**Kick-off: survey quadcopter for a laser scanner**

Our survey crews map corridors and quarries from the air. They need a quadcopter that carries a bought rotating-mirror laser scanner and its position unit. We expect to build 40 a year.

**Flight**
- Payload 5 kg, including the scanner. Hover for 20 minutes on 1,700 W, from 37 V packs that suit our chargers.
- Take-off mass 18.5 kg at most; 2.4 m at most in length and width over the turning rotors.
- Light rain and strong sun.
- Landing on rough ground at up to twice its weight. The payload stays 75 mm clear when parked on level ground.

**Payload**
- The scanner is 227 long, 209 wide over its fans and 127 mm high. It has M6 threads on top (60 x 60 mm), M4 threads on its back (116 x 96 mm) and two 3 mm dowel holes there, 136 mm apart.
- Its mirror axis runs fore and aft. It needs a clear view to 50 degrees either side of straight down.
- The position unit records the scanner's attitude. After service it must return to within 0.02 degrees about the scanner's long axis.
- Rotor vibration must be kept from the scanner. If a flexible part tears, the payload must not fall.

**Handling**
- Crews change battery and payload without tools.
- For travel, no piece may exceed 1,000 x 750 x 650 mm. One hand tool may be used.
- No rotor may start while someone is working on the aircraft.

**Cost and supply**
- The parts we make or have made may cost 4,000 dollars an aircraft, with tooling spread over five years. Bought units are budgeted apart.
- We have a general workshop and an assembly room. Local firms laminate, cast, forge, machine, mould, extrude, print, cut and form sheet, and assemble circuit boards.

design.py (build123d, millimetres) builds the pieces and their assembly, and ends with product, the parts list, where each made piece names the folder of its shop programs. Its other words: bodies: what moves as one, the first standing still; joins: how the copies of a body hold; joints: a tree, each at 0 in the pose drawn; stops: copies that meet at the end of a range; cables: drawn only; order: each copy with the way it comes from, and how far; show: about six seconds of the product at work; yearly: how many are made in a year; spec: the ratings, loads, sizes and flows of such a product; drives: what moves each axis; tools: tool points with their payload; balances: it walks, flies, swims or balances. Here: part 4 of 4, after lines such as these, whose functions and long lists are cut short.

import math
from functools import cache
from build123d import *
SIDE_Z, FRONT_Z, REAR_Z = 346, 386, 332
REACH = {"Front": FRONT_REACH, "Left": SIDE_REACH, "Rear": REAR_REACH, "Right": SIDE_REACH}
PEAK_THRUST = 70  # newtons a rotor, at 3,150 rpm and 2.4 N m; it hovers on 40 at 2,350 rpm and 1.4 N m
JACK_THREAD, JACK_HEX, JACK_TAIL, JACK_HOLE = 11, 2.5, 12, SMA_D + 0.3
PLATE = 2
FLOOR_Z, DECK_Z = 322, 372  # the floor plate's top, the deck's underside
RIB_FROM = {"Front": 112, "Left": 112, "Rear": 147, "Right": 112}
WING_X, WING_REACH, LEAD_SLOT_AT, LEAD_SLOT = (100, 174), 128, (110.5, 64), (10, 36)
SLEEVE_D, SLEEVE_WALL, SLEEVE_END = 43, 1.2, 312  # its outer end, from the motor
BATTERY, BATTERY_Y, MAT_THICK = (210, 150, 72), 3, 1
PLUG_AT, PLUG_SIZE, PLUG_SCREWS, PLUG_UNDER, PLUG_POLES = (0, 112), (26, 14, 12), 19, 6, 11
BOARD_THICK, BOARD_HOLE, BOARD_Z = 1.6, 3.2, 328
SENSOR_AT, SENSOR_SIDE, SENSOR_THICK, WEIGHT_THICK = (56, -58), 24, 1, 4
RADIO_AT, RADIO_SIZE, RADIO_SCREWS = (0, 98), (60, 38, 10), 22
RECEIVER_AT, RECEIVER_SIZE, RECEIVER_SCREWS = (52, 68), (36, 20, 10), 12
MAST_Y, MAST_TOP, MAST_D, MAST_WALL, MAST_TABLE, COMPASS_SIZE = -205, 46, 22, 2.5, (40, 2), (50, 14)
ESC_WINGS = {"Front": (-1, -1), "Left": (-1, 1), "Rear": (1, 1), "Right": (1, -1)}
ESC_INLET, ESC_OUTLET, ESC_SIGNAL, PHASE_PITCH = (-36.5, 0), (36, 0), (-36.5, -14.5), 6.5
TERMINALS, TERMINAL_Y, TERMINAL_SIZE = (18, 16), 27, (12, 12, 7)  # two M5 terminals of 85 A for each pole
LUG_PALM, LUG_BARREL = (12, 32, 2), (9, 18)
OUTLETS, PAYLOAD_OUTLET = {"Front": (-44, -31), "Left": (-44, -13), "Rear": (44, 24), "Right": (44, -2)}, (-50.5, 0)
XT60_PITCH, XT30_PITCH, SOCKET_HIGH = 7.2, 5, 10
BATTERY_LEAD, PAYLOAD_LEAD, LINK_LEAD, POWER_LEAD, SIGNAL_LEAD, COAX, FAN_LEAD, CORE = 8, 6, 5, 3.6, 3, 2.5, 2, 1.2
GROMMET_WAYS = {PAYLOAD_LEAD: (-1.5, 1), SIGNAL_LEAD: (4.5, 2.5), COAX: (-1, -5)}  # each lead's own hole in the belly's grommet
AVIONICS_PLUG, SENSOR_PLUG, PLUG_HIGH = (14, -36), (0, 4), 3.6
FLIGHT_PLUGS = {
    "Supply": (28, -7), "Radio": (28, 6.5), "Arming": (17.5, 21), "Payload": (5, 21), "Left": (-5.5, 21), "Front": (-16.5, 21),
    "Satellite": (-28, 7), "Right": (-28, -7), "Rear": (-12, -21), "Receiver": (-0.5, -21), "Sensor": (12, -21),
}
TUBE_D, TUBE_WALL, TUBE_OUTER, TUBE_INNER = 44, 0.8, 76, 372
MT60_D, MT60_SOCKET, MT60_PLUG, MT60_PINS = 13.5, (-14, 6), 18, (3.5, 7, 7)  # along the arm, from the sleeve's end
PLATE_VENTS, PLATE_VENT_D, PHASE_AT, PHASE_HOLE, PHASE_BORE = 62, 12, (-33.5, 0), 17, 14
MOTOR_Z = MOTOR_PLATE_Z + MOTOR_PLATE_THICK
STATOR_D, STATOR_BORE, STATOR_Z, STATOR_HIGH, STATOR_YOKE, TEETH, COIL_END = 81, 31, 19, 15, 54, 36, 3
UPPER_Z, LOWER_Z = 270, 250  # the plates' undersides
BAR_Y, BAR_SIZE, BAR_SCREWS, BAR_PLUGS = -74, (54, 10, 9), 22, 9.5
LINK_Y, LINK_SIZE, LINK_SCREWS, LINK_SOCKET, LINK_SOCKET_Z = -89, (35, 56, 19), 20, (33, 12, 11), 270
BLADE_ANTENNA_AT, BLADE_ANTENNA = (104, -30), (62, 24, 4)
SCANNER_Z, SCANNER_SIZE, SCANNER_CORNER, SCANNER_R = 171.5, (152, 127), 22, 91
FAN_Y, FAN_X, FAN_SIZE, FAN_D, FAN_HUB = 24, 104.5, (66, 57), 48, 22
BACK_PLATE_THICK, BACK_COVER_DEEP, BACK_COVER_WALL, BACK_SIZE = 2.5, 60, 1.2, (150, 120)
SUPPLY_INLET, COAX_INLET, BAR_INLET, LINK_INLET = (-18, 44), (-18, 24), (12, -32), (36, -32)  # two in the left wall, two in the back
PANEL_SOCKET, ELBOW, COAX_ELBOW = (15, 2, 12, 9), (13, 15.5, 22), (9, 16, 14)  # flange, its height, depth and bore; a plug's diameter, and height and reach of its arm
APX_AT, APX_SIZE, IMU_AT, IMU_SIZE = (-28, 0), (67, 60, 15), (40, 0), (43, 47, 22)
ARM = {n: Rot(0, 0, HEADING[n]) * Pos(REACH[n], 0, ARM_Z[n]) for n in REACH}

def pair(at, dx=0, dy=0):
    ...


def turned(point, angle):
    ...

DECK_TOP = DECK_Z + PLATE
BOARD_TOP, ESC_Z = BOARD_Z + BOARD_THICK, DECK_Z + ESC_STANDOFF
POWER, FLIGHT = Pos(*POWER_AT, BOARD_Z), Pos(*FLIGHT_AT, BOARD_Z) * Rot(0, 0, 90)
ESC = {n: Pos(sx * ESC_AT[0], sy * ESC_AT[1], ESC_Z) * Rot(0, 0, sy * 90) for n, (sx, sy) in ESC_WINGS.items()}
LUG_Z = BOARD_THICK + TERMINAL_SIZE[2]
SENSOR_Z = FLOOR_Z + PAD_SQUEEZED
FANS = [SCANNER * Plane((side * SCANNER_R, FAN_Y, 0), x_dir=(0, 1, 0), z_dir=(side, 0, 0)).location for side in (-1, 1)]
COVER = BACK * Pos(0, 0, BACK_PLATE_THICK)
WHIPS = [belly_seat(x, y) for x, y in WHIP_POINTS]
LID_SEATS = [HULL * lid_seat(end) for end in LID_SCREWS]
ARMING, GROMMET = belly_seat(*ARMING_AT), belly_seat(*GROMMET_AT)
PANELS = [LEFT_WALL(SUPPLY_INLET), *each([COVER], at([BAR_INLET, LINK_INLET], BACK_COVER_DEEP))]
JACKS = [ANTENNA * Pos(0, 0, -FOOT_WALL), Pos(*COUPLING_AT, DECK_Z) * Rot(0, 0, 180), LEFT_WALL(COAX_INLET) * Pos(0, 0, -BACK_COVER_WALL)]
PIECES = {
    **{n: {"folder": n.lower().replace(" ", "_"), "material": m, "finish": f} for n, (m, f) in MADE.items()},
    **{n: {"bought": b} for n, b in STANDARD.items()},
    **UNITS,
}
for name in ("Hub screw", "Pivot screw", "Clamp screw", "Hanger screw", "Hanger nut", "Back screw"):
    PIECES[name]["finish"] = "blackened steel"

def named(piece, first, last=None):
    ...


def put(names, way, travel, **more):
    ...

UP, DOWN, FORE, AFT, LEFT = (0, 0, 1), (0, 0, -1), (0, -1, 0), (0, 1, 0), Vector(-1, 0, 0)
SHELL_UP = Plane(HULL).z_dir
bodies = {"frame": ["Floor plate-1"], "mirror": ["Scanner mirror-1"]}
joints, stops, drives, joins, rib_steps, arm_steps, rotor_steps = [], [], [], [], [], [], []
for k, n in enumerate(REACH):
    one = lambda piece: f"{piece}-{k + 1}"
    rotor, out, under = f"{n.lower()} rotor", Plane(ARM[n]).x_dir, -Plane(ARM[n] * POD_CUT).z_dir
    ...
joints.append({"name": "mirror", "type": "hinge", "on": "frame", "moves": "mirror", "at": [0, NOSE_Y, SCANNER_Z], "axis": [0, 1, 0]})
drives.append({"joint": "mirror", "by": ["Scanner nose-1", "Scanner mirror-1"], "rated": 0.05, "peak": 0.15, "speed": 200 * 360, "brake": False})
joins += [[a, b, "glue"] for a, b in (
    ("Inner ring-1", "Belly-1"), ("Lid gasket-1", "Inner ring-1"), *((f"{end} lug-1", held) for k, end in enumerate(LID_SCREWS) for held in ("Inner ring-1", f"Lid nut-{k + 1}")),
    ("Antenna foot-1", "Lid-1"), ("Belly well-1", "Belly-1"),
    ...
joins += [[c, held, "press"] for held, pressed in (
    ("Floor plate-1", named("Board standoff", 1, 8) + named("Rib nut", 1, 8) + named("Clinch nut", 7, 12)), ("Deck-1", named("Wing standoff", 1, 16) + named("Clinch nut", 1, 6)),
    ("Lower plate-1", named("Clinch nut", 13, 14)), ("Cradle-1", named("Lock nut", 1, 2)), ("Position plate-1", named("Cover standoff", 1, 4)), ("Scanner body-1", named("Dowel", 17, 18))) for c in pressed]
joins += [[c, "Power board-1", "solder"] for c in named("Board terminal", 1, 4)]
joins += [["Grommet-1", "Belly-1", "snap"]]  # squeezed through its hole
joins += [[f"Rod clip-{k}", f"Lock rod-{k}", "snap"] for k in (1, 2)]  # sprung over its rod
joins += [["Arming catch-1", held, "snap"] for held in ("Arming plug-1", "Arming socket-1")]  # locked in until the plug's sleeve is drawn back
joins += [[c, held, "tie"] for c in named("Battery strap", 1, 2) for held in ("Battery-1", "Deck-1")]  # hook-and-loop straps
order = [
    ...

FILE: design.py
    *(s for k in (1, 2) for s in ({"group": f"lock rod {k}", "steps": [{"put": [f"Lock rod-{k}"]}, put(f"Lock knob-{k}", FORE, 18)]}, put(f"@lock rod {k}", FORE, 125), put(f"Rod clip-{k}", (-LEFT, LEFT)[k - 1], 10))),
    put("Coax plug-2", LEFT, 8), *(put(f"Payload plug-{k + 1}", Plane(seat).z_dir, 12) for k, seat in enumerate(PANELS)),
    *rotor_steps,
    put("Coax plug-1", UP, 8), put("Battery mat-1", UP, 90), put("Battery-1", UP, 90), {"put": named("Battery strap", 1, 2), "in_place": "threaded"}, put("Battery plug-1", UP, 15),
    {"group": "lid", "steps": [{"put": ["Lid-1"]}, put("Antenna foot-1", SHELL_UP, 10), put("Antenna jack-1", -SHELL_UP, 30), put("Antenna nut-1", SHELL_UP, 12), put("Satellite antenna-1", SHELL_UP, 14)]},
    put("@lid", SHELL_UP, 110),
    *(put(f"{piece}-{k + 1}", Plane(seat).z_dir, 18) for k, seat in enumerate(LID_SEATS) for piece in ("Seal washer", "Thumb screw")),
    {"group": "arming plug", "steps": [{"put": ["Arming plug-1"]}, put("Arming catch-1", -Plane(ARMING).z_dir, 10)]}, put("@arming plug", Plane(ARMING).z_dir, 15),
]


def cable(d, finish, *marks, widest=None):
    """A lead along straight runs, with the widest bend at each corner that its two runs leave room for."""
    marks = [Vector(m) for m in marks]
    runs = [b - a for a, b in zip(marks, marks[1:])]
    ways = [r.normalized() for r in runs]
    turns = [0, *(math.tan(math.radians(a.get_angle(b)) / 2) for a, b in zip(ways, ways[1:])), 0]
    through = [(marks[0], ways[0])]
    for k in range(1, len(runs)):
        lead = turns[k] * min(widest or 12 * d, *(0.97 * runs[j].length / (turns[j] + turns[j + 1]) for j in (k - 1, k)))
        through += [(marks[k] - lead * ways[k - 1], ways[k - 1]), (marks[k] + lead * ways[k], ways[k])]
    through.append((marks[-1], ways[-1]))
    return {"d": d, "finish": finish, "through": [["frame", [round(v, 2) for v in p], [round(v, 3) for v in w]] for p, w in through]}


def within(frame, *points):
    return [(frame * Pos(*p)).position for p in points]


def from_socket(board, spot, z, high=PLUG_HIGH):
    """Where a lead leaves an upright socket, and its first corner at height z."""
    foot, = within(board, (*spot, BOARD_THICK + high))
    return [foot, (foot.X, foot.Y, z)]


def from_flight(plug, z):
    return from_socket(FLIGHT, FLIGHT_PLUGS[plug], z)


def to_elbow(seat, size, run, shift=0):
    """A lead's last corner, and where it enters an elbow plug."""
    _, high, reach = size
    return within(seat, (shift, -reach - run, high), (shift, -reach, high))


def wing_slot(arm, along, z):
    """A point over or under the slot at the root of one wing."""
    sx, sy = ESC_WINGS[arm]
    return (sx * LEAD_SLOT_AT[0], sy * (LEAD_SLOT_AT[1] + along), z)


def into_sleeve(arm, z):
    """The phase leads' way from height z over a wing into the mouth of the arm's sleeve."""
    (sx, sy), mouth, rise = ESC_WINGS[arm], RIB_FROM[arm] - 24, 10 * (arm == "Rear")
    if arm == "Front":
        way = [(-60, -mouth, z), (0, -mouth, z)]
    elif arm == "Rear":
        way = [(56, mouth, z), (56, mouth, REAR_Z + rise)]
    else:
        way = [wing_slot(arm, 9, z), wing_slot(arm, 9, SIDE_Z), (sx * mouth, sy * 40, SIDE_Z)]
    return [*map(Vector, way), *within(ARM[arm], (mouth - REACH[arm], 0, rise), (mouth + 50 - REACH[arm], 0, rise))]


def to_payload(d, z):
    """From height z down through the hole that the belly's grommet has for a lead of diameter d."""
    way = Plane(GROMMET * Pos(*GROMMET_WAYS[d]))
    return [way.origin + way.z_dir * ((high - way.origin.Z) / way.z_dir.Z) for high in (z, UPPER_Z - 6)]


# Rails, all:
#   37 V, 47 A in hover, 105 A at full thrust and 140 A at most: battery with its fuse, anti-spark plug (the main isolator), 16 mm2 leads, and on each pole of the power board two 85 A terminals under one lug
#   37 V through a 50 A fuse and an XT60 plug to each speed controller on the deck; its shunt holds the motor's current to 35 A, and its thermistor turns the power down when hot
#   Three 2.5 mm2 phase leads from each controller through the sleeve to the arm's MT60 plug, and on to the stator; they also tell the rotor's position
#   24 V, 4 A, fused, from the power board, 3 A drawn: position board, scanner with its mirror motor and encoder, its two fans, and payload link;
#     their leads branch in the position cover, and are drawn from the position board
#   5 V, 2 A from the power board: flight controller, and through it radio, receiver, sensor board (3.3 V) and the aircraft's own satellite receiver with its compass
#   One signal lead from the flight controller to each speed controller, which stops its motor when the command is lost
#   Stop: the arming plug under the tail closes all four controllers' gate supplies by wire, past the processor; it stays out until the lid is shut, and its red body shows when the drives are armed
RED, DARK, GREY = "red rubber", "black rubber", "grey rubber"

PLUG_TOP, LOOM_Z, UNDER_DECK, OVER_WING = DECK_TOP + PLUG_SIZE[2] + 16, 352, DECK_Z - 9, ESC_Z + 38
TIGHT, LEAD_PITCH, PHASE_Z = 3.3 * POWER_LEAD, 4.5, OVER_WING + 6
COIL_R, COIL_PITCH, COIL_FROM = 17, 66, -268  # two turns of slack let the plug come out past the arm's end
cables = []
for pole, colour in ((1, RED), (-1, DARK)):
    x, rise = pole * PLUG_POLES / 2, 3.3 * BATTERY_LEAD
    lug, = within(POWER, (pole * TERMINALS[0] / 2, TERMINAL_Y + LUG_PALM[1] / 2 + LUG_BARREL[1], LUG_Z + LUG_BARREL[0] / 2))
    cables += [cable(BATTERY_LEAD, colour, (x, BATTERY_Y + BATTERY[1] / 2, PLUG_TOP + rise), (x, PLUG_AT[1], PLUG_TOP + rise), (x, PLUG_AT[1], PLUG_TOP)),
               cable(BATTERY_LEAD, colour, (x, PLUG_AT[1], DECK_TOP - PLUG_UNDER), (x, PLUG_AT[1], lug.Z), lug)]
for n, (sx, sy) in ESC_WINGS.items():
    for pole, colour in ((1, RED), (-1, DARK)):
        along, over = -11 + 2 * pole * sy, OVER_WING + 2 * pole * sx * sy
        cables.append(cable(POWER_LEAD, colour, *from_socket(POWER, pair(OUTLETS[n], dy=XT60_PITCH / 2)[pole > 0], UNDER_DECK, SOCKET_HIGH), wing_slot(n, along, UNDER_DECK), wing_slot(n, along, over),
                            *from_socket(ESC[n], pair(ESC_INLET, dy=XT60_PITCH / 2)[pole < 0], over, SOCKET_HIGH)[::-1], widest=TIGHT))
    low, high = LOOM_Z + 3, OVER_WING - 10
    past_power = [(sx * 92, -50, low)] if sy > 0 else []
    cables.append(cable(SIGNAL_LEAD, GREY, *from_flight(n, low), *past_power, wing_slot(n, -3, low), wing_slot(n, -3, high), *from_socket(ESC[n], ESC_SIGNAL, high)[::-1], widest=TIGHT))
    for k, colour in zip((-1, 0, 1), (RED, DARK, "blue rubber")):
        shift, turn, y = k * LEAD_PITCH * Vector(sx, sy, 1).normalized(), 90 + 120 * k, -k * PHASE_BORE / 3.5
        pin = turned((MT60_PINS[1] / 2, 0), turn)
        cables.append(cable(POWER_LEAD, colour, *from_socket(ESC[n], (ESC_OUTLET[0], k * PHASE_PITCH), PHASE_Z + shift.Z, SOCKET_HIGH), *(p + shift for p in into_sleeve(n, PHASE_Z)),
                            *within(ARM[n], (-SLEEVE_END - 70, *pin), (MT60_SOCKET[0] - SLEEVE_END, *pin)), widest=TIGHT))
        coil = [(COIL_FROM + COIL_PITCH * j / 6, *turned((COIL_R, 0), turn + 60 * j)) for j in range(13)]
        to_stator = [(-TUBE_OUTER - 30, y, -10), (PHASE_AT[0] + 1.5, y, -10), (PHASE_AT[0] + 1.5, y, STATOR_Z - COIL_END)]
        cables.append(cable(POWER_LEAD, colour, *within(ARM[n], (MT60_PLUG - SLEEVE_END, *pin), (MT60_PLUG - SLEEVE_END + 6, *pin), *coil, *to_stator)))
RADIO_Z, BAR_LEAD_Z, LINK_LEAD_Z = FLOOR_Z + RADIO_SIZE[2] / 2, LOWER_Z + PLATE + BAR_SIZE[2] / 2, UPPER_Z + 10
BAR_BACK, APX_TOP, LOOM_BEND = BAR_Y + BAR_SIZE[1] / 2, APX_SIZE[2], 3.1 * PAYLOAD_LEAD
TO_SENSOR = [*from_flight("Sensor", LOOM_Z - 8), *within(Pos(*SENSOR_AT) * Pos(*SENSOR_PLUG), (0, 0, LOOM_Z - 8), (0, 0, SENSOR_Z + WEIGHT_THICK + SENSOR_THICK + PLUG_HIGH - 1))]
TO_RECEIVER = [*from_flight("Receiver", LOOM_Z - 2), (26, 50, LOOM_Z - 2), (*RECEIVER_AT, LOOM_Z - 2), (*RECEIVER_AT, FLOOR_Z + RECEIVER_SIZE[2])]
for pole, colour in ((1, RED), (-1, DARK)):  # two ribbons, drawn as their outer cores
    cables += [cable(CORE, colour, *(Vector(p) + Vector(pole * CORE, 0, 0) for p in run)) for run in (TO_SENSOR, TO_RECEIVER)]
    cables.append(cable(FAN_LEAD, DARK, (pole * BAR_PLUGS, BAR_BACK, BAR_LEAD_Z), (pole * BAR_PLUGS, BAR_BACK + 8, BAR_LEAD_Z), (0, BAR_BACK + 28, BAR_LEAD_Z)))
COMPASS_Z, SOCKET_BACK = FRONT_Z + MAST_TOP + COMPASS_SIZE[1] / 2, -PANEL_SOCKET[2]
BAR_END, LINK_END = (to_elbow(seat, ELBOW, z - to_elbow(seat, ELBOW, 0)[1].Z) for seat, z in zip(PANELS[1:], (BAR_LEAD_Z, LINK_LEAD_Z)))
cables += [
    cable(SIGNAL_LEAD, GREY, *from_socket(POWER, AVIONICS_PLUG, LOOM_Z), *from_flight("Supply", LOOM_Z)[::-1]),
    cable(SIGNAL_LEAD, GREY, *from_flight("Radio", LOOM_Z + 6), (-20, RADIO_AT[1] - 8, LOOM_Z + 6), (-20, RADIO_AT[1] - 8, FLOOR_Z + RADIO_SIZE[2])),
    cable(SIGNAL_LEAD, GREY, *from_flight("Satellite", LOOM_Z - 4), (-7, MAST_Y + 45, LOOM_Z - 4), (-44, MAST_Y, LOOM_Z), (-44, MAST_Y, COMPASS_Z), (-COMPASS_SIZE[0] / 2, MAST_Y, COMPASS_Z)),
    cable(SIGNAL_LEAD, GREY, *from_flight("Arming", LOOM_Z - 4), (-30, 60, LOOM_Z - 4), (-56, 130, LOOM_Z - 4), *within(ARMING, (0, 0, SOCKET_BACK - 30), (0, 0, SOCKET_BACK))),
    cable(COAX, DARK, (-RADIO_SIZE[0] / 2, RADIO_AT[1] + 10, RADIO_Z), (-46, RADIO_AT[1] + 10, RADIO_Z), (-46, 220, RADIO_Z + 6), *within(WHIPS[0], (0, 0, -26), (0, 0, -8))),
    cable(COAX, DARK, (46, RECEIVER_AT[1] + RECEIVER_SIZE[1] / 2, RADIO_Z), (46, 180, RADIO_Z), (46, 220, RADIO_Z + 6), *within(WHIPS[1], (0, 0, -26), (0, 0, -8))),
    # The lid's aerial lead has a loop that lets the lid rise 350, and a plug on the deck
    cable(COAX, DARK, *within(JACKS[0], (0, 0, -JACK_TAIL), (0, 0, -JACK_TAIL - 22)), (70, 105, 450), (75, 200, 410), (-70, 210, 400), (-80, 140, 390), *to_elbow(JACKS[1], COAX_ELBOW, 18)),
    # Five leads go to the payload, each to a plug outside the position cover
    cable(PAYLOAD_LEAD, DARK, *from_socket(POWER, PAYLOAD_OUTLET, LOOM_Z + 5, SOCKET_HIGH - 2), (-54, 100, LOOM_Z + 5), *to_payload(PAYLOAD_LEAD, LOOM_Z + 5), *to_elbow(PANELS[0], ELBOW, 16, 1.5), widest=LOOM_BEND),
    cable(SIGNAL_LEAD, DARK, *from_flight("Payload", LOOM_Z - 9), (-66, -44, LOOM_Z - 9), (-90, 100, LOOM_Z - 9), *to_payload(SIGNAL_LEAD, LOOM_Z - 9), *to_elbow(PANELS[0], ELBOW, 16, -3), widest=LOOM_BEND),
    cable(COAX, DARK, *within(JACKS[1], (0, 0, -JACK_TAIL), (0, 0, -JACK_TAIL - 20)), *to_payload(COAX, LOOM_Z - 12), *to_elbow(JACKS[2], COAX_ELBOW, 28), widest=LOOM_BEND),
    cable(LINK_LEAD, DARK, (0, BAR_BACK, BAR_LEAD_Z), (0, 90, BAR_LEAD_Z), *BAR_END),
    cable(LINK_LEAD, DARK, (8, LINK_Y + LINK_SIZE[1] / 2, LINK_LEAD_Z), (8, 0, LINK_LEAD_Z), (LINK_INLET[0], 90, LINK_LEAD_Z), *LINK_END),
    # Inside it, all leads plug into the tops of position board and inertial unit
    cable(PAYLOAD_LEAD, DARK, *within(PANELS[0], (0, 0, SOCKET_BACK)), *within(COVER, (-36, *SUPPLY_INLET), (-36, SUPPLY_INLET[0], APX_TOP))),
    cable(COAX, DARK, *within(JACKS[2], (0, 0, -JACK_TAIL)), *within(COVER, (-50, *COAX_INLET), (-50, COAX_INLET[0], APX_TOP))),
    *(cable(SIGNAL_LEAD, GREY, *within(seat, (0, 0, SOCKET_BACK), (0, 0, SOCKET_BACK - 10)), *within(COVER, (-4, y, APX_TOP + 12), (-4, y, APX_TOP))) for seat, y in zip(PANELS[1:], (-18, -4))),
    cable(SIGNAL_LEAD, GREY, *within(COVER, (-4, 14, APX_TOP), (-4, 14, 44), (IMU_AT[0], 14, 44), (IMU_AT[0], 14, IMU_SIZE[2]))),
    cable(POWER_LEAD, DARK, *within(COVER, (-18, -22, APX_TOP), (-18, -22, 32), (-18, -46, 32), (-18, -46, -BACK_PLATE_THICK))),
    cable(1.5, DARK, (LINK_SIZE[0] / 2, LINK_Y + 18, UPPER_Z + 7), (45, LINK_Y + 18, UPPER_Z + 7), (50, BLADE_ANTENNA_AT[1], UPPER_Z + 4), (BLADE_ANTENNA_AT[0] - BLADE_ANTENNA[0] / 2, BLADE_ANTENNA_AT[1], UPPER_Z + 4)),
    cable(SIGNAL_LEAD, DARK, (FAN_X - 7, FAN_Y - 18, SCANNER_Z - FAN_SIZE[1] / 2), (FAN_X - 7, FAN_Y - 18, SCANNER_Z - 47), (SCANNER_SIZE[0] / 2 + 2, FAN_Y - 10, SCANNER_Z - 47)),
    cable(FAN_LEAD, DARK, *within(FANS[0], (FAN_SIZE[0] / 2, 0, 8), (FAN_SIZE[0] / 2 + 8, 0, 8), (FAN_SIZE[0] / 2 + 8, 0, 0))),
]

THRUSTS = [{"on": f"Motor plate-{k + 1}", "newtons": PEAK_THRUST, "way": UP, "at": list((ARM[n] * Pos(0, 0, MOTOR_Z)).position)} for k, n in enumerate(REACH) if n in ("Rear", "Right")]
SPIN = lambda turns: {f"{n.lower()} rotor": 360 * turns for n in REACH}
SWING = lambda angle: {j["name"]: angle for j in joints if "blade" in j["name"]}
product = {
    "name": "Survey quadcopter with laser scanner",
    "yearly": 40,
    "pieces": PIECES,
    "bodies": bodies,
    "joins": joins,
    "joints": joints,
    "stops": stops,
    "drives": drives,
    "tools": [{"on": "Lower plate-1", "at": [0, 0, SCANNER_Z], "payload_kg": 5}],  # the rating includes the scanner that is drawn
    "balances": True,
    "cables": cables,
    "order": order,
    "show": [
        {"move": SWING(-35), "seconds": 0.7},
        {"move": {**SPIN(1), **SWING(0)}, "seconds": 1.3},
        {"move": {**SPIN(7), "mirror": 360 * 8}, "seconds": 3, "steady": True},
        {"move": {**SPIN(8), "mirror": 360 * 9}, "seconds": 1},
    ],
    "spec": {"grams": 15713, "volts": 37, "watts": 1700, "run_hours": 0.33, "loads": [*THRUSTS, {"on": "Cradle-1", "newtons": 90, "way": DOWN}]},  # 5 kg of payload at full thrust
}
